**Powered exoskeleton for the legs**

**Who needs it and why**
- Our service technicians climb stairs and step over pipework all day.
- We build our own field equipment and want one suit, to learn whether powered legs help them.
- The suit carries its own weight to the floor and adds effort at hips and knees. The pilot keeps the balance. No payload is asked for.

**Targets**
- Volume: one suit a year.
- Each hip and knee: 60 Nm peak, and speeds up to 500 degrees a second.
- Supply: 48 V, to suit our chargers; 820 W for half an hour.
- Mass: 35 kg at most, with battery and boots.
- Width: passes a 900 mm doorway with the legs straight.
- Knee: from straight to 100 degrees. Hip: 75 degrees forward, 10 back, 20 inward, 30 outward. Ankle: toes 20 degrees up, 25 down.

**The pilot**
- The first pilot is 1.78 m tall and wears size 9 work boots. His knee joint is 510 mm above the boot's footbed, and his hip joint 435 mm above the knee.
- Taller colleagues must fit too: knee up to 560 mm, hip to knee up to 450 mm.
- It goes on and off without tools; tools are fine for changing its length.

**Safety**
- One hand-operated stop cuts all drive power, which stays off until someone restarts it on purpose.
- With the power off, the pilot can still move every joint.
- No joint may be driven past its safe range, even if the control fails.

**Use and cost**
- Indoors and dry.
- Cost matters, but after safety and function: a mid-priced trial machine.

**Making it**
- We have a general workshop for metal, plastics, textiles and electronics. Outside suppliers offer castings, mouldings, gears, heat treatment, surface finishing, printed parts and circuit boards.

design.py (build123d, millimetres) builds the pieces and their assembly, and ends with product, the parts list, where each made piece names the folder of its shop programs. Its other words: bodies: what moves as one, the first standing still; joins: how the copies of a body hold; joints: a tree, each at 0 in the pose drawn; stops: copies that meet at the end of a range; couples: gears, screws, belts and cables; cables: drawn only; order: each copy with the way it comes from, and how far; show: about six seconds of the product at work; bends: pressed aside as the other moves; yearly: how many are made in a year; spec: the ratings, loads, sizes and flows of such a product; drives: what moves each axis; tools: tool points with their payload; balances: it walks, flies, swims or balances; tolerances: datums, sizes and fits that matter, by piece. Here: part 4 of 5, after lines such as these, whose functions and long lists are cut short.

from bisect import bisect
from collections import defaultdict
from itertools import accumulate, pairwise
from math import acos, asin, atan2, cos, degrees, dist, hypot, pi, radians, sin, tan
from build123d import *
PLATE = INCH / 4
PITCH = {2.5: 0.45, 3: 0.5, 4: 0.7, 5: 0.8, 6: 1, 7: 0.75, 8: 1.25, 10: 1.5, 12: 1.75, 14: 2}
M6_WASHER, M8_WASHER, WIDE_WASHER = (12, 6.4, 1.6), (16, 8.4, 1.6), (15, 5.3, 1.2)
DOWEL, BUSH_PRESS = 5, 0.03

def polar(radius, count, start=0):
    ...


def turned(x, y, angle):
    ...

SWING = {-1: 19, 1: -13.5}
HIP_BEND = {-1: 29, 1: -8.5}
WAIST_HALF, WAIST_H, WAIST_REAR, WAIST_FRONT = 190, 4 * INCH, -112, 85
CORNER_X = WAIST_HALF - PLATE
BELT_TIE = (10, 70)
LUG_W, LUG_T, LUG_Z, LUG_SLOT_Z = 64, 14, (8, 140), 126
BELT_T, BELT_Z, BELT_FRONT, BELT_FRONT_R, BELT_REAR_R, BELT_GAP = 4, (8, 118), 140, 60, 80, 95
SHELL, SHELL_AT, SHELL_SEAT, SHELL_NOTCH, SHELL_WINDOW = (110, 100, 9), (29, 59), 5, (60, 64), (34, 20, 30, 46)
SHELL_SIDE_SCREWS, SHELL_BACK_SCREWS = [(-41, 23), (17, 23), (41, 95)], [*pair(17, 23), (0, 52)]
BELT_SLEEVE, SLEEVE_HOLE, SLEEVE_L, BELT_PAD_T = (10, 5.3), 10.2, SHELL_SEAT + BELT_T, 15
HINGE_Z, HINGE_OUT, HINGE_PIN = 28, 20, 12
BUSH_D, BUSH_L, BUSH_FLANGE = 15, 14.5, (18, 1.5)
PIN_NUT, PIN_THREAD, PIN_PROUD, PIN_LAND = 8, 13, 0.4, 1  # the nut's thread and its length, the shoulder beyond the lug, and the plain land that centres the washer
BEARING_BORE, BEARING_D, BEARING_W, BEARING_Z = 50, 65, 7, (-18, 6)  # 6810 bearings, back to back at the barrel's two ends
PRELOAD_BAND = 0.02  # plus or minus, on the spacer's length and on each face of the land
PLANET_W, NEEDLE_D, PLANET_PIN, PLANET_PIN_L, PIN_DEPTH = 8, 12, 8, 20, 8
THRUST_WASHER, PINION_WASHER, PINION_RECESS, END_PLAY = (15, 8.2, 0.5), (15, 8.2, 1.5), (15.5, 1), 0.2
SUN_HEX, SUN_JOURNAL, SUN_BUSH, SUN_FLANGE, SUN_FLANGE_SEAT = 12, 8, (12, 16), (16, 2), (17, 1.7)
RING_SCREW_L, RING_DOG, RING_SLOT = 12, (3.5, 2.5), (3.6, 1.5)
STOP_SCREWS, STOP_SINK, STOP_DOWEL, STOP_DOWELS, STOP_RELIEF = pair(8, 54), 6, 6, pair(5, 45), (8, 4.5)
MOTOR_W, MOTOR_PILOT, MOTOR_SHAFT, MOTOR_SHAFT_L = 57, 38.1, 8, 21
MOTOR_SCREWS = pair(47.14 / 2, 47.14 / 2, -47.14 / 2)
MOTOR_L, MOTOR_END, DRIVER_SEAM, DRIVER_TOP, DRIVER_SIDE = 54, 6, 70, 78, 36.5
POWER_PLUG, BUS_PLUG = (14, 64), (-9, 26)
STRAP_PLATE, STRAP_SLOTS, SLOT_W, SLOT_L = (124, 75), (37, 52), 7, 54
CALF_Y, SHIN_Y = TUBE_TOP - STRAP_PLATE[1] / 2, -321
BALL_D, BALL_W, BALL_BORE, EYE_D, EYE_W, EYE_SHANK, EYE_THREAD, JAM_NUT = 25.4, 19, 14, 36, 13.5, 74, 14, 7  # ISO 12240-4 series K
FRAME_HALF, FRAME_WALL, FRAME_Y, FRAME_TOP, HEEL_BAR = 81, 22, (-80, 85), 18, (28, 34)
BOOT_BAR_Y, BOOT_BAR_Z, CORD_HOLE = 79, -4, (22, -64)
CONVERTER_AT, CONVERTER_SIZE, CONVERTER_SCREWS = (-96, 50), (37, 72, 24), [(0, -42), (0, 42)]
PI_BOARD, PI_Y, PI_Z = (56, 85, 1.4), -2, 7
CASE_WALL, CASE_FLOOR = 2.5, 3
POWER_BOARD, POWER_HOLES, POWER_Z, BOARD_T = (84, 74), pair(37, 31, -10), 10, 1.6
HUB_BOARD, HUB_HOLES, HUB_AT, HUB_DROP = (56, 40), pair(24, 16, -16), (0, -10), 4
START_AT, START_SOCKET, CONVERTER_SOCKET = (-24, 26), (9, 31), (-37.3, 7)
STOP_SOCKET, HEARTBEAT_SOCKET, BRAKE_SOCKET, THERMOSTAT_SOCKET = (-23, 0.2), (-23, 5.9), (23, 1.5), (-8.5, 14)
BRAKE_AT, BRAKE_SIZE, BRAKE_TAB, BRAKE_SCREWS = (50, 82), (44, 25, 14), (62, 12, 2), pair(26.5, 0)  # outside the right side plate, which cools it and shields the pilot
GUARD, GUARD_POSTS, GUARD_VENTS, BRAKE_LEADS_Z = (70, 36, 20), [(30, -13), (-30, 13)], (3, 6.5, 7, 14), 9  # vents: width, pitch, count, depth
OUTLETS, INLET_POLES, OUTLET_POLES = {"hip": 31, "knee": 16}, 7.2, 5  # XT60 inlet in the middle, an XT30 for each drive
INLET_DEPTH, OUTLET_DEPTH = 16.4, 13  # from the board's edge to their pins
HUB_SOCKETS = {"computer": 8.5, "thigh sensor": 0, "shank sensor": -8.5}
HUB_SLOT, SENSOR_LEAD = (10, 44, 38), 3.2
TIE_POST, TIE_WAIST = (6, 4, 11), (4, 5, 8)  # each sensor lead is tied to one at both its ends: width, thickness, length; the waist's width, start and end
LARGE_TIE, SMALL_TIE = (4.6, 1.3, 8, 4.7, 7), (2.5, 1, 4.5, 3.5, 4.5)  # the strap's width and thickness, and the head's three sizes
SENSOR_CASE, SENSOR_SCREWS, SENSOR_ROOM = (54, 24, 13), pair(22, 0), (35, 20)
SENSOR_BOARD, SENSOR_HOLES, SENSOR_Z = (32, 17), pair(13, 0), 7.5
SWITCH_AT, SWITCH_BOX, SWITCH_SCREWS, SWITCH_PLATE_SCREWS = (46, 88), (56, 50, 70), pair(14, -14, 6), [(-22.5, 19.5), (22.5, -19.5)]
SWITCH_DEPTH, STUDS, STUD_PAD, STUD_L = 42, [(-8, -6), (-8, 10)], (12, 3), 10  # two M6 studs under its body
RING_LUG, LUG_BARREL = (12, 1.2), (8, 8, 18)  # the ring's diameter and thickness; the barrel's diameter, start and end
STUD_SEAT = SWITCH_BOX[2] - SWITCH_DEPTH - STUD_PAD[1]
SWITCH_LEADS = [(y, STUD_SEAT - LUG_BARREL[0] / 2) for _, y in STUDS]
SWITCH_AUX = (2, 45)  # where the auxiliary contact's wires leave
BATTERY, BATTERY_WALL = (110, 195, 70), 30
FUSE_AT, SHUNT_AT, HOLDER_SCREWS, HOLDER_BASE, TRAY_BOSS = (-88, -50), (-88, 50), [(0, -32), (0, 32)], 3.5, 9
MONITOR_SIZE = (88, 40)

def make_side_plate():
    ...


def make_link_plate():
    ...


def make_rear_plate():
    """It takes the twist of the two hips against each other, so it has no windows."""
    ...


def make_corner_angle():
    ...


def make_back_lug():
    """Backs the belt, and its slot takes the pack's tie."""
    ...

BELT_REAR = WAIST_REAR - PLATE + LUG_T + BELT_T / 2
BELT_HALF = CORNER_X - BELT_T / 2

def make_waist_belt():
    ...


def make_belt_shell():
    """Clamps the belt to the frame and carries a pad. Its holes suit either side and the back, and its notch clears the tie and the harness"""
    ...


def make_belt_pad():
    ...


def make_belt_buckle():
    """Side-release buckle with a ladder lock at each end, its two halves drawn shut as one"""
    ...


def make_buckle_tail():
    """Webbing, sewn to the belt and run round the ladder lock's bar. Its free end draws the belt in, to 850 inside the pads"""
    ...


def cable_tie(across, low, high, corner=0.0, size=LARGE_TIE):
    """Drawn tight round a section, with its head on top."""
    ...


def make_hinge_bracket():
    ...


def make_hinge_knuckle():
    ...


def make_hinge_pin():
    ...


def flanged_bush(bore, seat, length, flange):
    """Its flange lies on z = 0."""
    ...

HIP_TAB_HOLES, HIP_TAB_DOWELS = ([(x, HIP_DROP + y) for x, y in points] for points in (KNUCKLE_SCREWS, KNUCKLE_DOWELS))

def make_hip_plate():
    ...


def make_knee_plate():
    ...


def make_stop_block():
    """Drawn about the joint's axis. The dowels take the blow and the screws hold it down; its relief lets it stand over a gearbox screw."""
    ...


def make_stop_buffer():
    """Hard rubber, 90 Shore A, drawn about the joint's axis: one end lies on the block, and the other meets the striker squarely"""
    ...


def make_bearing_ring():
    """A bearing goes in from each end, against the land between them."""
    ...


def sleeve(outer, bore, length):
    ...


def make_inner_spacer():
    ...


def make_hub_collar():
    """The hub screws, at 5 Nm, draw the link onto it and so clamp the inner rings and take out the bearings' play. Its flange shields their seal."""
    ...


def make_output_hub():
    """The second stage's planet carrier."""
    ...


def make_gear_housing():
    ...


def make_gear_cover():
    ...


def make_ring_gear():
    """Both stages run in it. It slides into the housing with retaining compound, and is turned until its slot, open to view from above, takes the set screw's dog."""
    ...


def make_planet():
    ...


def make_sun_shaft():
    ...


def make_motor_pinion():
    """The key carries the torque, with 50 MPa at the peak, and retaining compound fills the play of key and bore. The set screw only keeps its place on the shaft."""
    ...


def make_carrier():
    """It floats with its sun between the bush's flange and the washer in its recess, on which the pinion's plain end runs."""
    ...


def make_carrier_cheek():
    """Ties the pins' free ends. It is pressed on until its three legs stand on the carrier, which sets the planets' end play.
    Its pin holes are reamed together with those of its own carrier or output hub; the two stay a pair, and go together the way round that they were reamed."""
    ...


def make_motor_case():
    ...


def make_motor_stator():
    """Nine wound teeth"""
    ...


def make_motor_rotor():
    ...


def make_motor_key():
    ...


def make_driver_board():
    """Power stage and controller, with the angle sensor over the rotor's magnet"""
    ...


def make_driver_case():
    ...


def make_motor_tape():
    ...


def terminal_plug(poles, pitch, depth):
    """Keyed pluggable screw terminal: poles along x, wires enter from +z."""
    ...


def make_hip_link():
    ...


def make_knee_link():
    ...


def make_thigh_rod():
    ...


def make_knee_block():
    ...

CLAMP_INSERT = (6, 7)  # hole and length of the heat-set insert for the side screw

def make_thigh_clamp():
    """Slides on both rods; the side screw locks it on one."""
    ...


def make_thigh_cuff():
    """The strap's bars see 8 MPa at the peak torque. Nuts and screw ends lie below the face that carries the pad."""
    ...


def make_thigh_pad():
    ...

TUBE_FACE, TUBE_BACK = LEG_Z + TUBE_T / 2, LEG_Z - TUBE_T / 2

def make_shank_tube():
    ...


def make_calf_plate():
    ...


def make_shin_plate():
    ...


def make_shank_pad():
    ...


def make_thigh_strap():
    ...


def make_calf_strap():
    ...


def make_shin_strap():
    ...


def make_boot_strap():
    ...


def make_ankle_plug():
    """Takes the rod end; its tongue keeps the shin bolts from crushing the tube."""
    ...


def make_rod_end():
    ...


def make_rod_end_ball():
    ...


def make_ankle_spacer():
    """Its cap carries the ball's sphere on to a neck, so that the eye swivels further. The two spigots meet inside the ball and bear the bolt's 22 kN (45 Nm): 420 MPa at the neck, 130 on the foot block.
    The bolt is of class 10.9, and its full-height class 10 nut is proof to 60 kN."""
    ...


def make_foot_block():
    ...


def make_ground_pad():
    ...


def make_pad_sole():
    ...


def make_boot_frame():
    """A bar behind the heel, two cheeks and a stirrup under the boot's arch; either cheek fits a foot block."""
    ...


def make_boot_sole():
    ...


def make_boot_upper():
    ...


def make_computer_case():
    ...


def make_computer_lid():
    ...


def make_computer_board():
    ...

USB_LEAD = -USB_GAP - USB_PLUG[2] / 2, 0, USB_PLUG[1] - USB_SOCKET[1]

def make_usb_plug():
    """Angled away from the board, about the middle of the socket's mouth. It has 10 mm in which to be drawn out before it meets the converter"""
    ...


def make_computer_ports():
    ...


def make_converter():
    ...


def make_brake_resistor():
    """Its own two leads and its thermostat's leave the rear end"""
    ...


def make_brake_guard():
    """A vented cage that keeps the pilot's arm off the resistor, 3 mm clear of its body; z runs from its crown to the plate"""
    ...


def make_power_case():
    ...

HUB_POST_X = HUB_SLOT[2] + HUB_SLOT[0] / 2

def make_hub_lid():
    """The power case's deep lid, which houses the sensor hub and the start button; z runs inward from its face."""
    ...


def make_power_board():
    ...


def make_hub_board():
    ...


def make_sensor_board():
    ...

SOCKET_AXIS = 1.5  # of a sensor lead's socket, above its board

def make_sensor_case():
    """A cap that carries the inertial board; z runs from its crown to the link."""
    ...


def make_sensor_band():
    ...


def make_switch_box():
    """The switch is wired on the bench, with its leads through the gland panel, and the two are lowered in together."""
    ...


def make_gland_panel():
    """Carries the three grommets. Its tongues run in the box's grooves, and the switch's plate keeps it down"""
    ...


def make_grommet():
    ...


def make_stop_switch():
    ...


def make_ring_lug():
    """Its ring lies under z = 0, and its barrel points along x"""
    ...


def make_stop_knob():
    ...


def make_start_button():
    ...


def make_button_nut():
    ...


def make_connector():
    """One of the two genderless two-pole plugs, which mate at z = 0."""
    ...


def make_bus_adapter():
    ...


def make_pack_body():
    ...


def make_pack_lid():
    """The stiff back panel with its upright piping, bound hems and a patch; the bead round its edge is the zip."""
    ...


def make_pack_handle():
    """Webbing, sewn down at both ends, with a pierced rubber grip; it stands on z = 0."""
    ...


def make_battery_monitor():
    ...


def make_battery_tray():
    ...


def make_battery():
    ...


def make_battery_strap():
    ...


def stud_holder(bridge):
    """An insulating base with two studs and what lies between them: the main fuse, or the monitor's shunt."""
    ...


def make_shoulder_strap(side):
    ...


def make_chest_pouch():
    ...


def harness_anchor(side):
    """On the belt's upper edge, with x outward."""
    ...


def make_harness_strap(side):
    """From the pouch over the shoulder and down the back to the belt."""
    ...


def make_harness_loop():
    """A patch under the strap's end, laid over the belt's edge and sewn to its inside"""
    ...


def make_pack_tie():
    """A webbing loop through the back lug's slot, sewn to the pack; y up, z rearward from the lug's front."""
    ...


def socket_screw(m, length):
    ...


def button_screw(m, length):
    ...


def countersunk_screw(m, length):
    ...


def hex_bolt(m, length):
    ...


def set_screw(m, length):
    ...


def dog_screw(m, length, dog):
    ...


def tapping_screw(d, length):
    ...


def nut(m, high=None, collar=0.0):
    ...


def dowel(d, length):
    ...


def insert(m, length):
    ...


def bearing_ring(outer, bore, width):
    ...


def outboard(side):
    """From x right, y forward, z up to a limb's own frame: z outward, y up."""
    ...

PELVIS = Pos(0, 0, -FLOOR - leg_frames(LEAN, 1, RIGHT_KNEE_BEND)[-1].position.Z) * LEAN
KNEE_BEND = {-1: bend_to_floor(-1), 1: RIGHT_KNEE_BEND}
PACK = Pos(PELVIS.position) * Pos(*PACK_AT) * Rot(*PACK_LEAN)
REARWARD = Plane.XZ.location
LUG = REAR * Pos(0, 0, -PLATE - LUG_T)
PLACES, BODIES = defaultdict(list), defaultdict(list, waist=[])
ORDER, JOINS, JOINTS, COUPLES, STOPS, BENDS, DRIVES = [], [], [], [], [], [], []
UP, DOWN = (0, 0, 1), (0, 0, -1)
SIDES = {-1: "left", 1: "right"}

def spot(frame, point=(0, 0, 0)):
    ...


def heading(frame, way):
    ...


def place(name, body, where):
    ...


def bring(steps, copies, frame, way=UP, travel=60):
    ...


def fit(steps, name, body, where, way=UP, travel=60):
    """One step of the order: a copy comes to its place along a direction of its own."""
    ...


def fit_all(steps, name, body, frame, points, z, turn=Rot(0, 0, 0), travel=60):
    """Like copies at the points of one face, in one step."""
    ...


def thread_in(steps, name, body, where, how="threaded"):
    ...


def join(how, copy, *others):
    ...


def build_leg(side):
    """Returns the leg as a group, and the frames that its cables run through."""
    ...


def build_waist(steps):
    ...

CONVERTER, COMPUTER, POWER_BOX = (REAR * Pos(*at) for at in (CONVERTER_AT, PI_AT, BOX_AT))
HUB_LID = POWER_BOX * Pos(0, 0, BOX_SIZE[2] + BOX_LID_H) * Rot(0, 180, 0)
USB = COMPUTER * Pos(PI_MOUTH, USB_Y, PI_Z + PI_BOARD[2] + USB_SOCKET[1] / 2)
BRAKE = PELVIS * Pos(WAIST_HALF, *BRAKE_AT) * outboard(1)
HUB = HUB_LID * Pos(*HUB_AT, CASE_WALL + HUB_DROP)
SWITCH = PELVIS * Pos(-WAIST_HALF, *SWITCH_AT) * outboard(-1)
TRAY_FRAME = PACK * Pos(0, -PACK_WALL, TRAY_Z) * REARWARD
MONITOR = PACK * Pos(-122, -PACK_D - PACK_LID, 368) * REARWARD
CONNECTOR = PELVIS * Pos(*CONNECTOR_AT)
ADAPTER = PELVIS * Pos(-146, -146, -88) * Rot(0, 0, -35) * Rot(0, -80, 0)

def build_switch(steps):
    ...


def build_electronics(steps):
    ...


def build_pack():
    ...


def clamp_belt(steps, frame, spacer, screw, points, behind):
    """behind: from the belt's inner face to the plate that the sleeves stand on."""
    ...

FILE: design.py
def build_suit():
    steps, legs = [], {}
    plates, lug = build_waist(steps)
    build_electronics(steps)
    build_switch(steps)
    for side in SIDES:
        leg, legs[side] = build_leg(side)
        body, hip = legs[side]["hip"]
        bring(steps, leg, hip, travel=30)
        fit_all(steps, "Knuckle screw", body, hip, HIP_TAB_HOLES, PLATE)
    belt = fit(steps, "Waist belt", "waist", PELVIS, travel=150)
    shells = [clamp_belt(steps, PELVIS * Pos(side * (CORNER_X - BELT_T), SHELL_AT[0], 0) * outboard(-side), "Belt sleeve", "Belt screw", [(-side * x, z) for x, z in SHELL_SIDE_SCREWS], BELT_T) for side in SIDES]
    shells.append(clamp_belt(steps, LUG * Pos(0, 0, -BELT_T) * Rot(0, 180, 0), "Back belt sleeve", "Back belt screw", SHELL_BACK_SCREWS, BELT_T + LUG_T))
    front = PELVIS * Pos(0, BELT_FRONT + BELT_T / 2, sum(BELT_Z) / 2) * Rot(-90, 0, 0)
    buckle = [place("Belt buckle", "waist", front), *[place("Buckle tail", "waist", front * Rot(0, 0, turn)) for turn in (0, 180)]]
    bring(steps, buckle, front)
    join("sew", belt, *buckle[1:])
    for side, plate in zip(SIDES, plates):
        join("tie", thread_in(steps, "Belt tie", "waist", PELVIS * Pos(side * (WAIST_HALF - (PLATE + BELT_T) / 2), BELT_TIE[0], 0) * REARWARD, "tied"), belt, plate)
    pack, bag = build_pack()
    bring(steps, pack, PACK, travel=200)
    tie = thread_in(steps, "Pack tie", "waist", LUG)
    join("tie", tie, lug)  # it opens by hook and loop; the pilot's shoulders carry the pack
    join("sew", tie, bag)
    loops = [place("Harness loop", "waist", harness_anchor(side)) for side in SIDES]
    straps = [place(f"{word.title()} harness strap", "waist", PACK) for word in SIDES.values()]
    bring(steps, [place("Chest pouch", "waist", PACK), *straps, *loops], PELVIS, travel=20)
    join("sew", belt, *loops)  # the pilot's shoulders carry the pouch, not these seams
    for frame, shell in shells:
        join("glue", shell, fit(steps, "Belt pad", "waist", frame * Pos(0, 0, SHELL[2]), travel=30))
    for turn in (Pos(), Rot(0, 180, 0)):
        fit(steps, "Battery plug", "waist", CONNECTOR * turn, (0, -1, 0), 30)
    fit(steps, "Bus adapter", "waist", ADAPTER)
    ORDER.extend(steps)
    return legs


LEGS = build_suit()


# ================================================================ Wiring
# 48 V rail: battery (10 Ah, its protection board trips at 50 A) - 40 A main fuse - battery connector - stop switch - power board, on 6 mm leads (10 AWG);
#   it returns through the connector and the monitor's shunt. The battery is charged through its connector, with the pack off. No rail is tied to the frame.
# Interlock (12 mA): the stop switch breaks the whole rail, and its auxiliary contact (two 1.4 mm wires) breaks the coil of the board's self-holding relay, whatever the drives feed back.
#   The brake resistor's thermostat (two 1.4 mm wires) is in series with that contact.
#   Only the start button (two 1.4 mm wires) picks the relay up, and it also drops 0.1 s after the computer's heartbeat (a 2.5 mm pair from its header) ends.
#   The relay then ramps the board's transistor switch up in 60 ms, which charges the drives' capacitors at 2 A.
# Drives: four outlets fused at 20 A, each with a pair of 2.6 mm wires (16 AWG) to the power plug of a hip or knee servo: 4.2 A rated, 18 A for peaks of seconds on a low battery.
#   The computer holds their sum to 30 A, and each joint to the speed from which 50 Nm stops it at its buffer: with the pilot's limb (1.05 kg m2 at the knee, 5.8 at the hip)
#   a knee brakes over 46 degrees from 500 degrees a second and over 22 from 350, a hip over 23 from 150. When the rail is cut, each driver stops on the current that it generates;
#   should that fail too, the buffer alone takes a knee at 350 and a hip at 150 degrees a second.
#   Each servo has its own driver and magnetic encoder. There are no brakes and no fans: the pilot must be able to move with the power off.
#   An encoder repeats every 10 degrees of its joint; at each start the inertial sensors on waist, thighs and shanks, good to 2 degrees at rest, tell which turn it is in.
# Braking: what the battery won't take, the board's chopper dumps from 57.5 V into the 6.8 ohm brake resistor (480 W in pulses; two 2 mm wires). It lives on the drives' own voltage.
#   Should its transistor stay on, the thermostat drops the relay within seconds; behind that, a 3.5 A time-lag fuse opens the branch.
# No plug of the power board fits another lead's socket: converter Micro-Fit, stop contact Molex SL, start button XH, thermostat PH, heartbeat GH, brake resistor VH.
# 5 V rail: converter (5 A; fed from a 2 A fuse on the power board, ahead of its switch) - USB-C lead - computer.
# Drive bus: computer - USB lead - CAN adapter - a 4 mm shielded pair to the bus plug of each servo; 120 ohms are switched in at both knees.
# 3.3 V rail (50 mA) and I2C: computer's header - four-wire lead - hub board, with the waist's inertial sensor - four-wire leads to the inertial boards on both thighs and shanks.
# Battery monitor: a 3 mm lead to the shunt, which takes its plus from the main fuse by a 1.6 mm wire with a 1 A fuse in line.
CABLES = []
RED, BLACK, CORD, TIE_GREY, THREAD, TAPE = "#e0232e rubber", "black rubber", "#f58a2e fabric", "#d8dade plastic", "#d6d6d2 fabric", "#232428 fabric"
WAIST, IN_PACK, ON_TRAY = ("waist", PELVIS), ("waist", PACK), ("waist", TRAY_FRAME)
ON_BOARD, ON_HUB = ("waist", POWER_BOX * Pos(0, 0, POWER_Z + BOARD_T)), ("waist", HUB * Pos(0, 0, BOARD_T))
KNOT = {-1: (-226, -128, -26), 1: (214, -140, -48)}


def on(where, *points, shift=(0, 0, 0), mirror=1):
    """Stations of a cable in one frame: (x, y, z), or (x, y, z, heading) where the heading is set."""
    body, frame = where
    return [(body, spot(frame, (mirror * (x + shift[0]), y + shift[1], z + shift[2])), *[heading(frame, (mirror * u, v, w)) for u, v, w in way]) for x, y, z, *way in points]


def cable(d, finish, *runs):
    stations, through = [station for run in runs for station in run], []
    for k, (body, point, *way) in enumerate(stations):
        before, here, after = (Vector(stations[min(max(j, 0), len(stations) - 1)][1]) for j in (k - 1, k, k + 1))
        steps = [step.normalized() for step in (here - before, after - here) if step.length]
        through.append([body, point, [round(c, 4) for c in (Vector(way[0]) if way else sum(steps, Vector())).normalized()]])
    CABLES.append({"d": d, "finish": finish, "through": through})


def wire_battery():
    side, plug, terminals, edge = -BATTERY[0] / 2, ("waist", CONNECTOR), ("waist", SWITCH), -POWER_BOARD[1] / 2
    crimp = STUDS[0][0] + LUG_BARREL[1] + 2
    fuse, shunt = (("waist", TRAY_FRAME * Pos(*at, 29)) for at in (FUSE_AT, SHUNT_AT))
    cable(6, RED, on(ON_TRAY, (side, -12, 62, (-1, 0, 0))), on(fuse, (0, 17, 0, DOWN)))
    cable(6, BLACK, on(ON_TRAY, (side, 86, 62, (-1, 0, 0))), on(shunt, (0, 17, 0, DOWN)))
    cable(6, RED, on(fuse, (0, -17, -2, (-1, -1, 0))), on(IN_PACK, (-122, -27, 40), (-127, -24, 0, DOWN)), on(plug, (-8, 0, 44, DOWN), (-8, 0, 21, DOWN)))
    cable(6, BLACK, on(shunt, (0, -17, -2, (-1, -1, 0))), on(IN_PACK, (-112, -36, 140), (-114, -42, 76), (-118, -24, 0, DOWN)), on(plug, (8, 0, 44, DOWN), (8, 0, 21, DOWN)))
    cable(6, RED, on(plug, (-8, 0, -21, DOWN), (-8, 0, -44, DOWN)),
          on(WAIST, (-124, -170, -112), (-119, -168, -156), (-148, -165, -180), (-197, -160, -170), (-234, -148, -130), (-238, -138, -76), (-222, -130, -24), (-209, -126, 30), (-209, -118, 74), (-211, -90, 97), (-214, -40, 94)),
          on(terminals, *[(x, *SWITCH_LEADS[1], (-1, 0, 0)) for x in (46, crimp)]))
    cable(6, RED, on(terminals, *[(x, *SWITCH_LEADS[0], (1, 0, 0)) for x in (crimp, 46)]),
          on(WAIST, (-220, -55, 88), (-218, -92, 90), (-217, -113, 64), (-216, -118, 24), (-212, -122, -16), (-186, -132, -42), (-130, -140, -50), (-40, -142, -50), (30, -140, -44)),
          on(ON_BOARD, (-INLET_POLES / 2, edge - 16, 4, (0, 1, 0)), (-INLET_POLES / 2, edge + INLET_DEPTH, 4, (0, 1, 0))))
    cable(6, BLACK, on(plug, (8, 0, -21, DOWN), (8, 0, -44, DOWN)), on(WAIST, (-108, -165, -96), (-60, -160, -86), (30, -148, -58)),
          on(ON_BOARD, (INLET_POLES / 2, edge - 16, 4, (0, 1, 0)), (INLET_POLES / 2, edge + INLET_DEPTH, 4, (0, 1, 0))))
    cable(3, BLACK, on(("waist", MONITOR), (MONITOR_SIZE[0] / 2, -8, 6, (1, -0.5, 0))),
          on(IN_PACK, (-56, -110, 326), (-60, -109, 267), (-84, -109, 197), (-138, -110, 170), (-162, -96, 156), (-175, -48, 122), (-166, -20, 90), (-159, -21, 20), (-152, -24, -12), (-130, -31, -16), (-122, -32, 4, UP), (-128, -44, 70), (-112, -46, 180)),
          on(shunt, (-8, 0, -6, (1, 0, 0))))
    inline_fuse = on(fuse, *[(21, y, -9, (0, 1, 0)) for y in (12, 44)])
    cable(1.6, RED, on(fuse, (0, -17, -2, (1, 0, 0))), inline_fuse, on(shunt, (8, 0, -6, (-1, 0, 0))))
    cable(9, BLACK, inline_fuse)


def hub_lead(side, name, way=1):
    """From a socket of the hub board, out of the lid's slot and along its tie post; way -1 runs inward."""
    y, x, face = HUB_SOCKETS[name], HUB_POST_X - SENSOR_LEAD / 2, -CASE_WALL - HUB_DROP - BOARD_T
    return on(ON_HUB, (HUB_BOARD[0] / 2, y, SOCKET_AXIS, (way, 0, 0)), *[(x, y, face - z, (0, 0, -way)) for z in (3, TIE_POST[2])], mirror=-side)[::way]


def wire_control():
    converter, computer = ("waist", CONVERTER), ("waist", COMPUTER * Pos(0, 0, PI_Z + PI_BOARD[2]))
    end, edge, lane = CONVERTER_SIZE[1] / 2, -POWER_BOARD[1] / 2, sum(OUTLETS.values()) / 2
    for pole, finish in ((-1, RED), (1, BLACK)):
        cable(1.4, BLACK, on(ON_BOARD, (*START_SOCKET, 2, UP), (START_SOCKET[0], START_SOCKET[1], 10, UP), shift=(pole * 1.25, 0, 0)), on(ON_BOARD, (14, 28, 16), (19, 26, 11), shift=(0, pole, 0)), on(("waist", HUB_LID), (START_AT[0] + 2 * pole, START_AT[1], 19, DOWN)))
        out_of_case = lambda socket, pitch, x, z: on(ON_BOARD, (*socket, 2, UP), (*socket, 9, UP), shift=(pole * pitch / 2, 0, 0)) + on(ON_BOARD, (x, -12, z + 8), (x, edge + 8, z, (0, -1, 0)), (x, edge - 10, z, (0, -1, 0)), shift=(pole * 1.1, 0, 0))
        cable(1.4, finish, out_of_case(STOP_SOCKET, 2.5, -lane, 8.5), on(WAIST, (10, -140, -26), (-110, -136, -28), (-184, -128, -28), (-204, -118, -4), (-206, -106, 46), (-226, -78, 80), (-234, -36, 88), shift=(0, 0, pole)),
              on(("waist", SWITCH), *[(x, *SWITCH_AUX, (-1, 0, 0)) for x in (40, 18)], shift=(0, pole, 0)))
        for d, socket, pitch, x, y in ((2, BRAKE_SOCKET, 3.96, lane - 2.2, -3), (1.4, THERMOSTAT_SOCKET, 2, lane + 2.2, 3)):
            cable(d, BLACK, out_of_case(socket, pitch, x, 8.5), on(WAIST, (104, -140, -22), (160, -146, -12), (196, -134, 26), (214, -100, 50), (210, -50, 58), shift=(0, 0, y + 1.2 * pole)),
                  on(("waist", BRAKE), *[(-reach / 2, y + 1.2 * pole, BRAKE_LEADS_Z, (1, 0, 0)) for reach in (GUARD[0] + 30, BRAKE_SIZE[0])]))
        cable(2, finish, on(ON_BOARD, (*CONVERTER_SOCKET, 2, UP), (*CONVERTER_SOCKET, 38, UP), shift=(0, -pole * 1.5, 0)),
              on(WAIST, (4, -186, 40), (-30, -172, 2), (-70, -150, -20), shift=(0, 0, pole * 1.5)), on(converter, (6 * pole, -end - 12, 14), (6 * pole, -end, 14, (0, 1, 0))))
    cable(3.5, BLACK, on(converter, (0, end, 14, (0, 1, 0)), (0, end + 14, 28, UP), (12, end + 4, 48)), on(("waist", USB), (USB_LEAD[0] - 10, 0, USB_LEAD[2] + 22), (*USB_LEAD, DOWN)))
    cable(SENSOR_LEAD, BLACK, on(computer, (24.5, PI_Y + 30, 8.5, UP), (24.5, PI_Y + 30, 24, UP)), on(WAIST, (0, -186, 64), (8, -198, 52)), hub_lead(-1, "computer", -1))
    cable(2.5, BLACK, on(ON_BOARD, (*HEARTBEAT_SOCKET, 2, UP), (*HEARTBEAT_SOCKET, 12, UP), (-20, -6, 21), (-10, -16, 16), *[(-9.5, edge + y, 8.5, (0, -1, 0)) for y in (10, -8)]),
          on(WAIST, (38, -160, -20), (10, -176, 0), (-2, -176, 36)), on(computer, (24.5, PI_Y + 16, 24, DOWN), (24.5, PI_Y + 16, 8.5, DOWN)))
    cable(4, BLACK, on(computer, (-19, -38, 8, (0, -1, 0)), (-19, -54, 8, (0, -1, 0))), on(WAIST, (-62, -152, -56), (-96, -156, -104)), on(("waist", ADAPTER), (0, 0, -16, UP), (0, 0, 0, UP)))


def wire_leg(side):
    """A limb's stations are given as rearward, up, outward. The right leg's leads carry their spare length in loops behind the waist."""
    leg, edge = LEGS[side], -POWER_BOARD[1] / 2
    limb = lambda name, *points, shift=(0, 0, 0): on(leg[name], *points, shift=shift, mirror=-side)
    knot = lambda dx, dy, dz: on(WAIST, KNOT[side], shift=(side * dx, dy, dz))
    lead = lambda left, right, shift=(0, 0, 0): on(WAIST, *(left if side < 0 else right), shift=shift)
    plug = lambda joint, x, z, depth: on(leg[f"{joint} motor"], (x, DRIVER_SIDE + depth + 4, z, (0, -1, 0)), (x, DRIVER_SIDE + depth - 4, z, (0, -1, 0)))
    for pole in (-1, 1):
        outlet = lambda joint: on(ON_BOARD, (0, edge + OUTLET_DEPTH, 3, (0, -1, 0)), (0, edge - 10, 3, (0, -1, 0)), shift=(side * OUTLETS[joint] + pole * OUTLET_POLES / 2, 0, 0))
        beside, x = (0, 0, 1.5 * pole), POWER_PLUG[0] + 2.54 * pole
        cable(2.6, RED if pole < 0 else BLACK, outlet("hip"), lead([(0, -144, -30), (-100, -148, -34), (-190, -142, -30)], [(112, -150, -34), (160, -172, -22), (184, -170, 14), (216, -152, 6)], beside), knot(8, 4, 1.5 * pole),
              limb("hip", (82, 18, 10), (76, -20, 54), (64, -36, 94), (68, -8, 122), shift=(1.5 * pole, 0, 0)), on(leg["hip motor"], (x, 62, POWER_PLUG[1] - 4)), plug("hip", x, POWER_PLUG[1], 11))
        cable(2.6, BLACK, outlet("knee"), lead([(14, -148, -38), (-100, -152, -40), (-190, -146, -40)], [(96, -156, -70), (126, -168, -126), (172, -160, -122)], beside), knot(4, -6, -10 + 1.5 * pole),
              limb("thigh", (104, -40, 0), (46, -120, -2), (42, -210, -8), shift=beside), limb("knee", (48, 130, 0), (80, 40, 4), (84, -34, 14), (72, -44, 56), (66, 10, 98), (44, 62, 122), shift=(1.5 * pole, 0, 0)),
              on(leg["knee motor"], (x, 64, POWER_PLUG[1] - 2)), plug("knee", x, POWER_PLUG[1], 11))
    bus = lambda x: on(("waist", ADAPTER), (x, 0, 56, UP), (x, 0, 66, UP))
    cable(4, BLACK, bus(3 * side), lead([(-222, -112, -52)], [(-214, -136, -74), (-150, -178, -102), (0, -176, -112), (130, -176, -92)]), knot(-6, 8, -4), limb("hip", (84, 26, 16), (70, 34, 66)),
          on(leg["hip motor"], (BUS_PLUG[0] - 5, 68, BUS_PLUG[1] - 6)), plug("hip", BUS_PLUG[0] - 5, BUS_PLUG[1], 9))
    cable(4, BLACK, bus(side), lead([(-228, -110, -70)], [(-212, -140, -80), (-146, -184, -112), (0, -182, -120), (70, -186, -150), (130, -164, -182), (176, -150, -140)]), [] if side < 0 else knot(8, 0, -22),
          limb("thigh", (108, -56, 8), (52, -104, 8), (22, -150, 6)),
          limb("knee", (42, 223, 4), *([(92, 157, 2), (132, 78, 2), (138, -4, 8), (103, -72, 26), (75, -50, 82), (56, 20, 110), (34, 66, 102)] if side < 0 else [(50, 150, 34), (22, 96, 82)])),
          on(leg["knee motor"], (BUS_PLUG[0] + 5, 66, BUS_PLUG[1] + 1)), plug("knee", BUS_PLUG[0] + 5, BUS_PLUG[1], 9))
    sensor = lambda name: on(leg[name], *[(0, y, SOCKET_AXIS, (0, 1, 0)) for y in (-SENSOR_CASE[1] / 2 - TIE_POST[2], -SENSOR_BOARD[1] / 2)])
    cable(SENSOR_LEAD, BLACK, hub_lead(side, "thigh sensor"), lead([(0, -200, 26), (-70, -186, -14), (-120, -150, -24), (-190, -150, -50)], [(120, -200, 34), (160, -180, 4), (212, -160, -20), (226, -156, -84)]), knot(0, -10, -34) if side < 0 else [],
          limb("thigh", (116, -50, -12), (70, -124, -12), (34, -148, -10), (9, -140, -13)), sensor("thigh sensor"))
    cable(SENSOR_LEAD, BLACK, hub_lead(side, "shank sensor"), lead([(6, -200, 10), (-60, -190, -40), (-130, -186, -84), (-200, -156, -76)], [(114, -200, 12), (140, -188, -40), (104, -176, -100), (128, -158, -150), (190, -150, -150)]),
          limb("thigh", *([(172, -20, -20), (180, -66, -14), (176, -124, -10), (202, -207, -8), (217, -252, -6), (200, -324, -4)] if side < 0 else [(104, -72, -18), (58, -140, -18), (54, -220, 2), (60, -320, 24), (82, -410, 56), (88, -490, 62)])),
          limb("shank", (111, -118, 2) if side < 0 else (66, -122, 32), (24, -143, 6), (-26, -180, 8), (-32, -222, 2), (-14, -240, -8)), sensor("shank sensor"))
    slot = STRAP_SLOTS[0], SHIN_Y - SLOT_L / 2 + 3, TUBE_BACK - PLATE / 2
    for strand in (-1, 1):
        cable(4, CORD, limb("shank", (*slot, UP)), limb("shank", (42, -356, -40), (52, -378, -56), shift=(3 * strand, 0, 0)),
              on(leg["boot frame"], (52, -50, 56), (CORD_HOLE[0] + 6, CORD_HOLE[1] + 2, FRAME_TOP + 12), (*CORD_HOLE, 0, DOWN), shift=(2.1 * strand, 0, 0), mirror=side))
    cable(11, CORD, on(leg["boot frame"], (58, -46, 68), (47, -53, 47), mirror=side))


def gather_leads(where, centre, radius, turn):
    """A cable tie round a bundle, loose enough to let its leads slide."""
    loop = (where[0], where[1] * Pos(*centre) * Rot(*turn))
    cable(3, TIE_GREY, on(loop, *[(x, y, 0, (-y, x, 0)) for x, y in polar(radius, 4)], (radius, 0, 3, (0, 1, 0))))


def stitch_belt(side):
    """The two rows of thread along the belt's upper edge, from its tie to the back lug."""
    out = BELT_T / 2 + 0.5
    corner = [(BELT_HALF - BELT_REAR_R + x, BELT_REAR + BELT_REAR_R + y, (y, -x, 0)) for x, y in (turned(BELT_REAR_R + out, 0, -angle) for angle in (0, 30, 60, 90))]
    row = [(BELT_HALF + out, BELT_TIE[0] - 3, (0, -1, 0)), *corner, (LUG_W / 2 + 1, BELT_REAR - out, (-1, 0, 0))]
    for drop in (5, 9):
        cable(0.8, THREAD, on(WAIST, *[(x, y, BELT_Z[1] - drop, way) for x, y, way in row], mirror=side))


wire_battery()
wire_control()
gather_leads(WAIST, (-224, -129, -8), 15, (50, 0, -35))
gather_leads(WAIST, (-228, -136, -46), 26, (90, 0, 40))
gather_leads(WAIST, (184, -150, -124), 22, (0, 50, 0))
cable(22, TAPE, on(WAIST, (-262, -122, -82), (-308, -120, -110)))  # the left leg's spare length, taped into a hank
for leg_side in SIDES:
    wire_leg(leg_side)
    stitch_belt(leg_side)
    gather_leads(LEGS[leg_side]["thigh"], (-31 * leg_side, -170, -17), 30, (90, 0, 0))


def copies(name, piece):
    return [where * piece for where in PLACES[name]]


if __name__ == "__main__":
    assembly = Compound(children=[
        *copies("Rear plate", make_rear_plate()),  # Rear plate
        *copies("Link plate", make_link_plate()),  # Link plate
        *copies("Corner angle", make_corner_angle()),  # Corner angle
        *copies("Side plate", make_side_plate()),  # Side plate
        *copies("Back lug", make_back_lug()),  # Back lug
        *copies("Waist belt", make_waist_belt()),  # Waist belt
        *copies("Belt shell", make_belt_shell()),  # Belt shell
        *copies("Belt pad", make_belt_pad()),  # Belt pad
        *copies("Belt sleeve", sleeve(*BELT_SLEEVE, SLEEVE_L)),  # Belt sleeve
        *copies("Back belt sleeve", sleeve(*BELT_SLEEVE, SLEEVE_L + LUG_T)),  # Back belt sleeve
        *copies("Belt buckle", make_belt_buckle()),  # Belt buckle
        *copies("Buckle tail", make_buckle_tail()),  # Buckle tail
        *copies("Belt tie", cable_tie(PLATE + BELT_T, BELT_TIE[1] + 2.1, BELT_Z[1])),  # Belt tie
        *copies("Hinge bracket", make_hinge_bracket()),  # Hinge bracket
        *copies("Hinge knuckle", make_hinge_knuckle()),  # Hinge knuckle
        *copies("Hinge pin", make_hinge_pin()),  # Hinge pin
        *copies("Hinge bush", flanged_bush(HINGE_PIN, BUSH_D, BUSH_L, BUSH_FLANGE)),  # Hinge bush
        *copies("Hip plate", make_hip_plate()),  # Hip plate
        *copies("Knee plate", make_knee_plate()),  # Knee plate
        *copies("Stop block", make_stop_block()),  # Stop block
        *copies("Stop buffer", make_stop_buffer()),  # Stop buffer
        *copies("Bearing ring", make_bearing_ring()),  # Bearing ring

        *copies("Bearing outer ring", bearing_ring(BEARING_D, 55.2, BEARING_W)),  # Bearing outer ring
        *copies("Bearing inner ring", bearing_ring(55.16, BEARING_BORE, BEARING_W)),  # Bearing inner ring
        *copies("Inner spacer", make_inner_spacer()),  # Inner spacer
        *copies("Output hub", make_output_hub()),  # Output hub
        *copies("Hub collar", make_hub_collar()),  # Hub collar
        *copies("Sun bush", flanged_bush(SUN_JOURNAL, SUN_BUSH[0], SUN_BUSH[1] - SUN_FLANGE[1], SUN_FLANGE)),  # Sun bush
        *copies("Gear housing", make_gear_housing()),  # Gear housing
        *copies("Gear cover", make_gear_cover()),  # Gear cover
        *copies("Ring gear", make_ring_gear()),  # Ring gear
        *copies("Planet", make_planet()),  # Planet
        *copies("Needle bearing", bearing_ring(NEEDLE_D, PLANET_PIN + 0.03, PLANET_W)),  # Needle bearing
        *copies("Planet pin", dowel(PLANET_PIN, PLANET_PIN_L)),  # Planet pin
        *copies("Thrust washer", sleeve(*THRUST_WASHER)),  # Thrust washer
        *copies("Pinion washer", sleeve(*PINION_WASHER)),  # Pinion washer
        *copies("Sun shaft", make_sun_shaft()),  # Sun shaft
        *copies("Motor pinion", make_motor_pinion()),  # Motor pinion
        *copies("Carrier", make_carrier()),  # Carrier
        *copies("Carrier cheek", make_carrier_cheek()),  # Carrier cheek
        *copies("Motor case", make_motor_case()),  # Motor case
        *copies("Motor stator", make_motor_stator()),  # Motor stator
        *copies("Motor rotor", make_motor_rotor()),  # Motor rotor
        *copies("Motor key", make_motor_key()),  # Motor key
        *copies("Motor bearing", bearing_ring(19, MOTOR_SHAFT + 0.03, MOTOR_END)),  # Motor bearing
        *copies("Encoder magnet", dowel(6, 2.5)),  # Encoder magnet
        *copies("Driver board", make_driver_board()),  # Driver board
        *copies("Driver case", make_driver_case()),  # Driver case
        *copies("Power plug", terminal_plug(2, 5.08, 11)),  # Power plug
        *copies("Bus plug", terminal_plug(6, 3.5, 5)),  # Bus plug
        *copies("Motor tape", make_motor_tape()),  # Motor tape
        *copies("Hip link", make_hip_link()),  # Hip link
        *copies("Knee link", make_knee_link()),  # Knee link
        *copies("Thigh rod", make_thigh_rod()),  # Thigh rod
        *copies("Thigh clamp", make_thigh_clamp()),  # Thigh clamp
        *copies("Knee block", make_knee_block()),  # Knee block
        *copies("Thigh cuff", make_thigh_cuff()),  # Thigh cuff
        *copies("Thigh pad", make_thigh_pad()),  # Thigh pad
        *copies("Thigh strap", make_thigh_strap()),  # Thigh strap
        *copies("Shank tube", make_shank_tube()),  # Shank tube
        *copies("Calf plate", make_calf_plate()),  # Calf plate
        *copies("Shin plate", make_shin_plate()),  # Shin plate
        *copies("Shank pad", make_shank_pad()),  # Shank pad
        *copies("Calf strap", make_calf_strap()),  # Calf strap
        *copies("Shin strap", make_shin_strap()),  # Shin strap
        *copies("Ankle plug", make_ankle_plug()),  # Ankle plug
        *copies("Rod end", make_rod_end()),  # Rod end
        *copies("Rod end ball", make_rod_end_ball()),  # Rod end ball
        *copies("Ankle spacer", make_ankle_spacer()),  # Ankle spacer
        *copies("Foot block", make_foot_block()),  # Foot block
        *copies("Ground pad", make_ground_pad()),  # Ground pad
        *copies("Pad sole", make_pad_sole()),  # Pad sole
        *copies("Boot frame", make_boot_frame()),  # Boot frame
        *copies("Boot strap", make_boot_strap()),  # Boot strap
        *copies("Boot sole", make_boot_sole()),  # Boot sole
        *copies("Boot upper", make_boot_upper()),  # Boot upper
        *copies("Sensor case", make_sensor_case()),  # Sensor case
        *copies("Sensor board", make_sensor_board()),  # Sensor board
        *copies("Sensor band", make_sensor_band()),  # Sensor band
        *copies("Lead tie", cable_tie(TIE_WAIST[0], -SENSOR_LEAD, TIE_POST[1], size=SMALL_TIE)),  # Lead tie
        *copies("Converter", make_converter()),  # Converter
        *copies("Brake resistor", make_brake_resistor()),  # Brake resistor
        *copies("Brake guard", make_brake_guard()),  # Brake guard
        *copies("Computer case", make_computer_case()),  # Computer case
        *copies("Computer lid", make_computer_lid()),  # Computer lid
        *copies("Computer board", make_computer_board()),  # Computer board
        *copies("Computer ports", make_computer_ports()),  # Computer ports
        *copies("USB plug", make_usb_plug()),  # USB plug
        *copies("Power case", make_power_case()),  # Power case
        *copies("Power board", make_power_board()),  # Power board
        *copies("Hub lid", make_hub_lid()),  # Hub lid
        *copies("Hub board", make_hub_board()),  # Hub board
        *copies("Start button", make_start_button()),  # Start button
        *copies("Button nut", make_button_nut()),  # Button nut
        *copies("Switch box", make_switch_box()),  # Switch box
        *copies("Gland panel", make_gland_panel()),  # Gland panel
        *copies("Switch box tie", cable_tie(SWITCH_BOX[0], -SWITCH_BOX[1] / 2, SWITCH_BOX[1] / 2, 4)),  # Switch box tie
        *copies("Grommet", make_grommet()),  # Grommet
        *copies("Stop switch", make_stop_switch()),  # Stop switch
        *copies("Stop knob", make_stop_knob()),  # Stop knob
        *copies("Ring lug", make_ring_lug()),  # Ring lug
        *copies("Battery plug", make_connector()),  # Battery plug
        *copies("Bus adapter", make_bus_adapter()),  # Bus adapter
        *copies("Pack body", make_pack_body()),  # Pack body
        *copies("Pack lid", make_pack_lid()),  # Pack lid
        *copies("Pack handle", make_pack_handle()),  # Pack handle
        *copies("Left shoulder strap", make_shoulder_strap(-1)),  # Left shoulder strap
        *copies("Right shoulder strap", make_shoulder_strap(1)),  # Right shoulder strap
        *copies("Pack tie", make_pack_tie()),  # Pack tie
        *copies("Battery monitor", make_battery_monitor()),  # Battery monitor
        *copies("Battery tray", make_battery_tray()),  # Battery tray
        *copies("Battery", make_battery()),  # Battery
        *copies("Battery strap", make_battery_strap()),  # Battery strap
        *copies("Main fuse", stud_holder((12, 7))),  # Main fuse
        *copies("Shunt", stud_holder((16, 3))),  # Shunt
        *copies("Chest pouch", make_chest_pouch()),  # Chest pouch
        *copies("Left harness strap", make_harness_strap(-1)),  # Left harness strap
        *copies("Right harness strap", make_harness_strap(1)),  # Right harness strap
        *copies("Harness loop", make_harness_loop()),  # Harness loop
        *copies("Waist bolt", hex_bolt(12, 30)),  # Waist bolt
        *copies("Waist nut", nut(12)),  # Waist nut
        *copies("M12 washer", sleeve(24, 13, 2.5)),  # M12 washer
        *copies("M10 washer", sleeve(20, 10.5, 2)),  # M10 washer
        *copies("M8 washer", sleeve(*M8_WASHER)),  # M8 washer
        *copies("M6 washer", sleeve(*M6_WASHER)),  # M6 washer
        *copies("M5 washer", sleeve(10, 5.3, 1)),  # M5 washer
        *copies("Belt washer", sleeve(*WIDE_WASHER)),  # Belt washer
        *copies("Lock nut", nut(10, collar=3.5)),  # Lock nut
        *copies("Hinge nut", nut(PIN_NUT, collar=2)),  # Hinge nut
        *copies("M10 nut", nut(10)),  # M10 nut
        *copies("M6 nut", nut(6, collar=1.8)),  # M6 nut
        *copies("Terminal nut", nut(6)),  # Terminal nut
        *copies("Jam nut", nut(EYE_THREAD, JAM_NUT)),  # Jam nut
        *copies("Gearbox screw", socket_screw(4, 80)),  # Gearbox screw
        *copies("Gearbox nut", nut(4, collar=1.8)),  # Gearbox nut
        *copies("Motor screw", countersunk_screw(4, 10)),  # Motor screw
        *copies("Pinion screw", set_screw(4, 4)),  # Pinion screw
        *copies("Ring screw", dog_screw(5, RING_SCREW_L, RING_DOG)),  # Ring screw
        *copies("Hub screw", socket_screw(6, 25)),  # Hub screw
        *copies("Hub dowel", dowel(DOWEL, 16)),  # Hub dowel
        *copies("Knuckle dowel", dowel(DOWEL, 14)),  # Knuckle dowel
        *copies("Bracket dowel", dowel(DOWEL, 12)),  # Bracket dowel
        *copies("Stop dowel", dowel(STOP_DOWEL, 14)),  # Stop dowel
        *copies("Stop screw", socket_screw(5, 16)),  # Stop screw
        *copies("Bracket screw", button_screw(5, 12)),  # Bracket screw
        *copies("Knuckle screw", button_screw(5, 16)),  # Knuckle screw
        *copies("Lug screw", socket_screw(5, 14)),  # Lug screw
        *copies("Belt screw", button_screw(5, 16)),  # Belt screw
        *copies("Back belt screw", button_screw(5, 30)),  # Back belt screw
        *copies("Cross screw", socket_screw(4, 20)),  # Cross screw
        *copies("Hip clamp screw", socket_screw(6, 16)),  # Hip clamp screw
        *copies("Knee clamp screw", socket_screw(6, 18)),  # Knee clamp screw
        *copies("Knee bolt", socket_screw(10, 50)),  # Knee bolt
        *copies("Side screw", button_screw(5, 25)),  # Side screw
        *copies("Cuff screw", button_screw(6, 40)),  # Cuff screw
        *copies("Calf screw", button_screw(6, 40)),  # Calf screw
        *copies("Shank bolt", hex_bolt(10, 40)),  # Shank bolt
        *copies("Plug screw", button_screw(4, 12)),  # Plug screw
        *copies("Ankle bolt", button_screw(10, 60)),  # Ankle bolt
        *copies("Frame screw", socket_screw(6, 30)),  # Frame screw
        *copies("Pad screw", socket_screw(5, 25)),  # Pad screw
        *copies("Sensor screw", socket_screw(3, 12)),  # Sensor screw
        *copies("Tube screw", socket_screw(3, 10)),  # Tube screw
        *copies("Guard screw", socket_screw(3, 25)),  # Guard screw
        *copies("Computer screw", socket_screw(3, 35)),  # Computer screw
        *copies("Power case screw", socket_screw(3, 50)),  # Power case screw
        *copies("Converter screw", button_screw(4, 8)),  # Converter screw
        *copies("Switch box screw", button_screw(5, 12)),  # Switch box screw
        *copies("Small board screw", tapping_screw(2.2, 6.5)),  # Small board screw
        *copies("Board screw", tapping_screw(2.9, 9.5)),  # Board screw
        *copies("Holder screw", tapping_screw(2.9, 9.5)),  # Holder screw
        *copies("Insert", insert(5, CLAMP_INSERT[1])),  # Insert
    ])


def made(material, finish, **more):
    return {"material": material, "finish": finish, **more}


def bought(name, finish, grams=None, material=None, **more):
    return {"bought": name, "finish": finish, **({"grams": grams} if grams else {}), **({"material": material} if material else {}), **more}


def thread(m, start, end, male=False):
    return {"male": male, "d": m, "pitch": PITCH[m], "from": list(start), "to": list(end)}


ALUMINIUM, STRONG_ALUMINIUM, GEAR_STEEL = "aluminium 6061-T6", "aluminium 7075-T6", "case-hardening steel 16MnCr5"
BRIGHT, BLACK_METAL, BLACK_PLASTIC, BLACK_CLOTH, TAN_CLOTH, ZINC = "aluminium", "#232427 anodised aluminium", "#1d1d1f plastic", "#232428 fabric", "#8a6645 fabric", "zinc steel"
SERVO = "integrated brushless servo motor NEMA 23, 48 V 200 W, 0.64 Nm, 3000 rpm, keyed shaft, with encoder and CAN driver"
BEARING, ROD_END, BOOT = "sealed ball bearing 6810-2RS 50x65x7", "rod end M14 with long shank, ball joint, 14 mm bore", "work boot, size 9"
COMPUTER_NAME, STOP_SWITCH = "single-board computer Raspberry Pi 4, 5 V 6 W", "emergency battery disconnect switch 80 V 125 A, latching mushroom, with auxiliary break contact"
BACKPACK, CHEST_PACK, BUCKLE = "backpack 12 l, coated fabric", "chest pack with padded harness", "dual-adjust side-release buckle 50 mm with webbing tails"
PIECES = {
    "Rear plate": made(ALUMINIUM, BRIGHT),
    "Link plate": made(ALUMINIUM, BRIGHT),
    "Corner angle": made(ALUMINIUM, BRIGHT),
    "Side plate": made(ALUMINIUM, BRIGHT),
    "Back lug": made("PA12", BLACK_PLASTIC),
    "Waist belt": made("fabric", BLACK_CLOTH),
    "Belt shell": made("PA12", BLACK_PLASTIC),
    "Belt pad": made("foam", "#77797c foam"),
    "Belt sleeve": bought("plain round spacer sleeve 10 x 5.3 x 9", BRIGHT, 1.4, ALUMINIUM),
    "Back belt sleeve": bought("plain round spacer sleeve 10 x 5.3 x 23", BRIGHT, 3.5, ALUMINIUM),
    "Belt buckle": bought(BUCKLE, BLACK_PLASTIC, 35, "acetal (POM)"),
    "Buckle tail": bought(BUCKLE, BLACK_CLOTH, 10, "fabric"),
    "Belt tie": bought("cable tie 4.6 x 200", TIE_GREY, 1, "PA6", flexible=True),
    "Hinge bracket": made(ALUMINIUM, BLACK_METAL),
    "Hinge knuckle": made(ALUMINIUM, BLACK_METAL),
    "Hinge pin": made("stainless steel 303", "stainless steel"),
    "Hinge bush": bought("flanged sintered bronze bush 12x15x16, flange 18x1.5", "bronze", 8, "sintered bronze"),
    "Hip plate": made(ALUMINIUM, BRIGHT),
    "Knee plate": made(ALUMINIUM, BLACK_METAL),
    "Stop block": made(STRONG_ALUMINIUM, BRIGHT),
    "Stop buffer": made("rubber", "black rubber"),
    "Bearing ring": made(ALUMINIUM, BRIGHT),
    "Bearing outer ring": bought(BEARING, "steel", 32, "bearing steel 100Cr6"),
    "Bearing inner ring": bought(BEARING, "steel", 20, "bearing steel 100Cr6"),
    "Inner spacer": made(ALUMINIUM, BRIGHT),
    "Output hub": made(STRONG_ALUMINIUM, BRIGHT),
    "Hub collar": made(ALUMINIUM, BRIGHT),
    "Sun bush": bought("flanged sintered bronze bush 8x12x16, flange 16x2", "bronze", 8, "sintered bronze"),
    "Gear housing": made(ALUMINIUM, BLACK_METAL),
    "Gear cover": made(ALUMINIUM, BLACK_METAL),
    "Ring gear": made("alloy steel 42CrMo4", "steel"),
    "Planet": made(GEAR_STEEL, "steel"),
    "Needle bearing": bought("drawn cup needle bearing HK0808 8x12x8", "steel", 2.7, "bearing steel 100Cr6"),
    "Planet pin": bought("hardened and ground dowel pin ISO 8734 8x20", "steel", 7.8, "bearing steel 100Cr6"),
    "Thrust washer": bought("plain bearing thrust washer 8x15x0.5", "#4a4b4e plastic", 0.1, "PA6"),
    "Pinion washer": bought("plain bearing thrust washer 8x15x1.5", "#4a4b4e plastic", 0.3, "PA6"),
    "Sun shaft": made(GEAR_STEEL, "steel"),
    "Motor pinion": made(GEAR_STEEL, "steel"),
    "Carrier": made(STRONG_ALUMINIUM, BRIGHT),
    "Carrier cheek": made(STRONG_ALUMINIUM, BRIGHT),
    "Motor case": bought(SERVO, "#1b1b1d paint", 200, "aluminium 6061-T6", threads=[thread(4, (x, y, 0), (x, y, MOTOR_END)) for x, y in MOTOR_SCREWS]),
    "Motor stator": bought(SERVO, "copper", 300, "copper"),
    "Motor rotor": bought(SERVO, "steel", 125, "steel C45"),
    "Motor key": bought(SERVO, "steel", 0.4, "steel C45"),
    "Motor bearing": bought(SERVO, "steel", 7, "bearing steel 100Cr6"),
    "Encoder magnet": bought(SERVO, "chrome", 0.5),
    "Driver board": bought(SERVO, "#1c6b3c plastic", 25),
    "Driver case": bought(SERVO, "#c4c3bf paint", 90, "aluminium A380"),
    "Power plug": bought(SERVO, "#56b87c plastic", 4, "PA6"),
    "Bus plug": bought(SERVO, "#56b87c plastic", 3, "PA6"),
    "Motor tape": bought("self-adhesive cloth tape wrap 19 x 500", BLACK_CLOTH, 2, "fabric"),
    "Hip link": made(ALUMINIUM, BRIGHT),
    "Knee link": made(ALUMINIUM, BLACK_METAL),
    "Thigh rod": made(STRONG_ALUMINIUM, BLACK_METAL),
    "Thigh clamp": made("PA12", "#55594c plastic"),
    "Knee block": made(ALUMINIUM, BLACK_METAL),
    "Thigh cuff": made("PA12", BLACK_PLASTIC),
    "Thigh pad": made("foam", "black foam"),
    "Thigh strap": made("fabric", BLACK_CLOTH),
    "Shank tube": made(ALUMINIUM, BRIGHT),
    "Calf plate": made(ALUMINIUM, BRIGHT),
    "Shin plate": made(ALUMINIUM, BRIGHT),
    "Shank pad": made("foam", "black foam"),
    "Calf strap": made("fabric", BLACK_CLOTH),
    "Shin strap": made("fabric", BLACK_CLOTH),
    "Ankle plug": made(ALUMINIUM, BRIGHT),
    "Rod end": bought(ROD_END, ZINC, 120, "steel C45", threads=[thread(EYE_THREAD, (0, EYE_SHANK, 0), (0, EYE_D / 2 + 4, 0), male=True)]),
    "Rod end ball": bought(ROD_END, "chrome", 37, "bearing steel 100Cr6"),
    "Ankle spacer": made("alloy steel 42CrMo4", "steel"),
    "Foot block": made(ALUMINIUM, BRIGHT),
    "Ground pad": made("PA12", BLACK_PLASTIC),
    "Pad sole": made("rubber", "black rubber"),
    "Boot frame": made("PA12", BLACK_PLASTIC),
    "Boot strap": made("fabric", BLACK_CLOTH),
    "Boot sole": bought(BOOT, "#6c6c6e rubber", 430, "rubber"),
    "Boot upper": bought(BOOT, "#202022 leather", 370, "leather"),
    "Sensor case": made("PA12", "#2a2c28 plastic"),
    "Sensor board": made("FR4", "green"),
    "Sensor band": bought("hook-and-loop webbing wrap 20 x 250", BLACK_CLOTH, 3, "fabric"),
    "Lead tie": bought("cable tie 2.5 x 100", BLACK_PLASTIC, 0.2, "PA6", flexible=True),
    "Converter": bought("DC-DC converter 48 V to 5 V 25 W, potted", "#c9c9c6 paint", 110, "aluminium A380"),
    "Brake resistor": bought("aluminium-cased braking resistor 6.8 ohm 60 W, with 70 C break thermostat", BRIGHT, 55, "aluminium 6061-T6"),
    "Brake guard": made("PA12", BLACK_PLASTIC),
    "Computer case": made("PA12", BLACK_PLASTIC),
    "Computer lid": made("PA12", BLACK_PLASTIC),
    "Computer board": bought(COMPUTER_NAME, "#1c7a42 plastic", 28),
    "Computer ports": bought(COMPUTER_NAME, "stainless steel", 18),
    "USB plug": bought("up-angled USB-C plug on the converter's lead, 5 V 3 A", BLACK_PLASTIC, 4, "ABS"),
    "Power case": made("PA12", BLACK_PLASTIC),
    "Power board": made("FR4", "green"),
    "Hub lid": made("PA12", BLACK_PLASTIC),
    "Hub board": made("FR4", "green"),
    "Start button": bought("momentary push-button switch 7 mm, 60 V 1 A", BLACK_PLASTIC, 3, threads=[thread(7, (0, 0, 3), (0, 0, -2), male=True)]),
    "Button nut": bought("panel nut M7x0.75", "chrome", 0.7, "brass C360", threads=[thread(7, (0, 0, 1.8), (0, 0, 0))]),
    "Switch box": made("PA12", BLACK_PLASTIC),
    "Gland panel": made("PA12", BLACK_PLASTIC),
    "Switch box tie": bought("cable tie 4.6 x 300", TIE_GREY, 1.5, "PA6", flexible=True),
    "Grommet": bought("cable grommet, bore 6, for a 9 mm hole in a 3 mm wall", BLACK, 0.5, "rubber"),
    "Stop switch": bought(STOP_SWITCH, ZINC, 190, threads=[thread(6, (x, y, STUD_SEAT - SWITCH_BOX[2]), (x, y, STUD_SEAT - SWITCH_BOX[2] - STUD_L), male=True) for x, y in STUDS]),
    "Stop knob": bought(STOP_SWITCH, "#dc1430 plastic", 45, "PA6"),
    "Ring lug": bought("crimp ring terminal M6 for 10 AWG, tinned", "#c8c9cb paint", 2.5, "copper"),
    "Battery plug": bought("two-pole battery connector plug 50 A", BLACK_PLASTIC, 33, "PC"),
    "Bus adapter": bought("USB to CAN adapter plug, 5 V 0.5 W", "#2b2b2e plastic", 18, "ABS"),
    "Pack body": bought(BACKPACK, "#2a2a2c fabric", 380, "fabric"),
    "Pack lid": bought(BACKPACK, "#2a2a2c fabric", 170, "fabric"),
    "Pack handle": bought(BACKPACK, "#3c3e43 rubber", 30, "rubber"),
    "Left shoulder strap": bought(BACKPACK, "#19191b fabric", 70, "fabric"),
    "Right shoulder strap": bought(BACKPACK, "#19191b fabric", 70, "fabric"),
    "Pack tie": bought("hook-and-loop webbing loop 25 mm on a sew-on patch", BLACK_CLOTH, 6, "fabric", flexible=True),
    "Battery monitor": bought("battery monitor display 8 to 80 V, 0.5 W", BLACK_PLASTIC, 55, "ABS"),
    "Battery tray": made("PA12", BLACK_PLASTIC),
    "Battery": bought("lithium-ion battery 13S 48 V 10 Ah with 50 A protection board (BMS) and thermistor", "#2458b0 plastic", 2200),
    "Battery strap": bought("hook-and-loop webbing strap 25 x 450", BLACK_CLOTH, 12, "fabric"),
    "Main fuse": bought("bolt-down fuse 58 V 40 A in its holder", BLACK_PLASTIC, 45, "PA6"),
    "Shunt": bought("current shunt 50 A 75 mV on its base", "brass", 60, "brass C360"),
    "Chest pouch": bought(CHEST_PACK, TAN_CLOTH, 520, "fabric"),
    "Left harness strap": bought(CHEST_PACK, TAN_CLOTH, 80, "fabric"),
    "Right harness strap": bought(CHEST_PACK, TAN_CLOTH, 80, "fabric"),
    "Harness loop": bought(CHEST_PACK, TAN_CLOTH, 3, "fabric"),
    "Waist bolt": bought("ISO4017 M12x30", ZINC),
    "Waist nut": bought("ISO4032 M12", ZINC),
    "M12 washer": bought("ISO7089 M12", ZINC),
    "M10 washer": bought("ISO7089 M10", ZINC),
    "M8 washer": bought("ISO7089 M8", ZINC),
    "M6 washer": bought("ISO7089 M6", ZINC),
    "M5 washer": bought("ISO7089 M5", ZINC),
    "Belt washer": bought("large plain washer ISO 7093 M5, 15 x 5.3 x 1.2", ZINC, 1.5, "mild steel S235"),
    "Lock nut": bought("full-height nylon-insert lock nut ISO 7040 M10, class 10", ZINC, 12, "steel C45", threads=[thread(10, (0, 0, 0), (0, 0, 11.9))]),
    "Hinge nut": bought("ISO7040 M8", ZINC),
    "M10 nut": bought("ISO4032 M10", ZINC),
    "M6 nut": bought("ISO7040 M6", ZINC),
    "Terminal nut": bought("ISO4032 M6", ZINC),
    "Jam nut": bought("ISO4035 M14", ZINC),
    "Gearbox screw": bought("ISO4762 M4x80", "blackened steel"),
    "Gearbox nut": bought("ISO10511 M4", ZINC),
    "Motor screw": bought("ISO10642 M4x10", "blackened steel"),
    "Pinion screw": bought("ISO4026 M4x4", "blackened steel"),
    "Ring screw": bought("dog-point set screw ISO 4028 M5x12", "blackened steel", 1.3, "steel C45", threads=[thread(5, (0, 0, 0), (0, 0, RING_DOG[1] - RING_SCREW_L), male=True)]),
    "Hub screw": bought("ISO4762 M6x25", "blackened steel"),
    "Hub dowel": bought("ISO2338 5x16", "steel"),
    "Knuckle dowel": bought("ISO2338 5x14", "steel"),
    "Bracket dowel": bought("ISO2338 5x12", "steel"),
    "Stop dowel": bought("hardened and ground dowel pin ISO 8734 6x14", "steel", 3, "bearing steel 100Cr6"),
    "Stop screw": bought("ISO4762 M5x16", ZINC),
    "Bracket screw": bought("ISO7380 M5x12", ZINC),
    "Knuckle screw": bought("ISO7380 M5x16", ZINC),
    "Lug screw": bought("ISO4762 M5x14", ZINC),
    "Belt screw": bought("ISO7380 M5x16", ZINC),
    "Back belt screw": bought("ISO7380 M5x30", ZINC),
    "Cross screw": bought("ISO4762 M4x20", "blackened steel"),
    "Hip clamp screw": bought("ISO4762 M6x16", "blackened steel"),
    "Knee clamp screw": bought("ISO4762 M6x18", "blackened steel"),
    "Knee bolt": bought("ISO4762 M10x50", "blackened steel"),
    "Side screw": bought("ISO7380 M5x25", ZINC),
    "Cuff screw": bought("ISO7380 M6x40", ZINC),
    "Calf screw": bought("ISO7380 M6x40", ZINC),
    "Shank bolt": bought("ISO4017 M10x40", "blackened steel"),
    "Plug screw": bought("ISO7380 M4x12", ZINC),
    "Ankle bolt": bought("ISO7380 M10x60", "brass"),
    "Frame screw": bought("ISO4762 M6x30", "blackened steel"),
    "Pad screw": bought("ISO4762 M5x25", "blackened steel"),
    "Sensor screw": bought("ISO4762 M3x12", "blackened steel"),
    "Tube screw": bought("ISO4762 M3x10", "blackened steel"),
    "Guard screw": bought("ISO4762 M3x25", "blackened steel"),
    "Computer screw": bought("ISO4762 M3x35", "blackened steel"),
    "Power case screw": bought("ISO4762 M3x50", "blackened steel"),
    "Converter screw": bought("ISO7380 M4x8", ZINC),
    "Switch box screw": bought("ISO7380 M5x12", ZINC),
    "Small board screw": bought("TAPPING 2.2x6.5", ZINC),
    "Board screw": bought("TAPPING 2.9x9.5", ZINC),
    "Holder screw": bought("TAPPING 2.9x9.5", ZINC),
    "Insert": bought("INSERT M5x7", "brass"),
}
for piece_name, piece in PIECES.items():
    if "bought" not in piece:
        piece["folder"] = piece_name.lower().replace(" ", "_")


def stance(side, swing, hip, knee):
    """Joint values for a leg at these angles from hanging straight."""
    word = SIDES[side]
    return {f"{word} swing": swing - SWING[side], f"{word} hip": hip - HIP_BEND[side], f"{word} knee": round(knee - KNEE_BEND[side], 1)}


def at_rest(side):
    return stance(side, SWING[side], HIP_BEND[side], KNEE_BEND[side])


def preload_faces(bore, outer, zs):
    """Holds the ring faces between these diameters, at these levels, to the preload's band."""
    return {"features": [{"at": [(bore + outer) / 4, 0, z], "place": PRELOAD_BAND} for z in zs]}
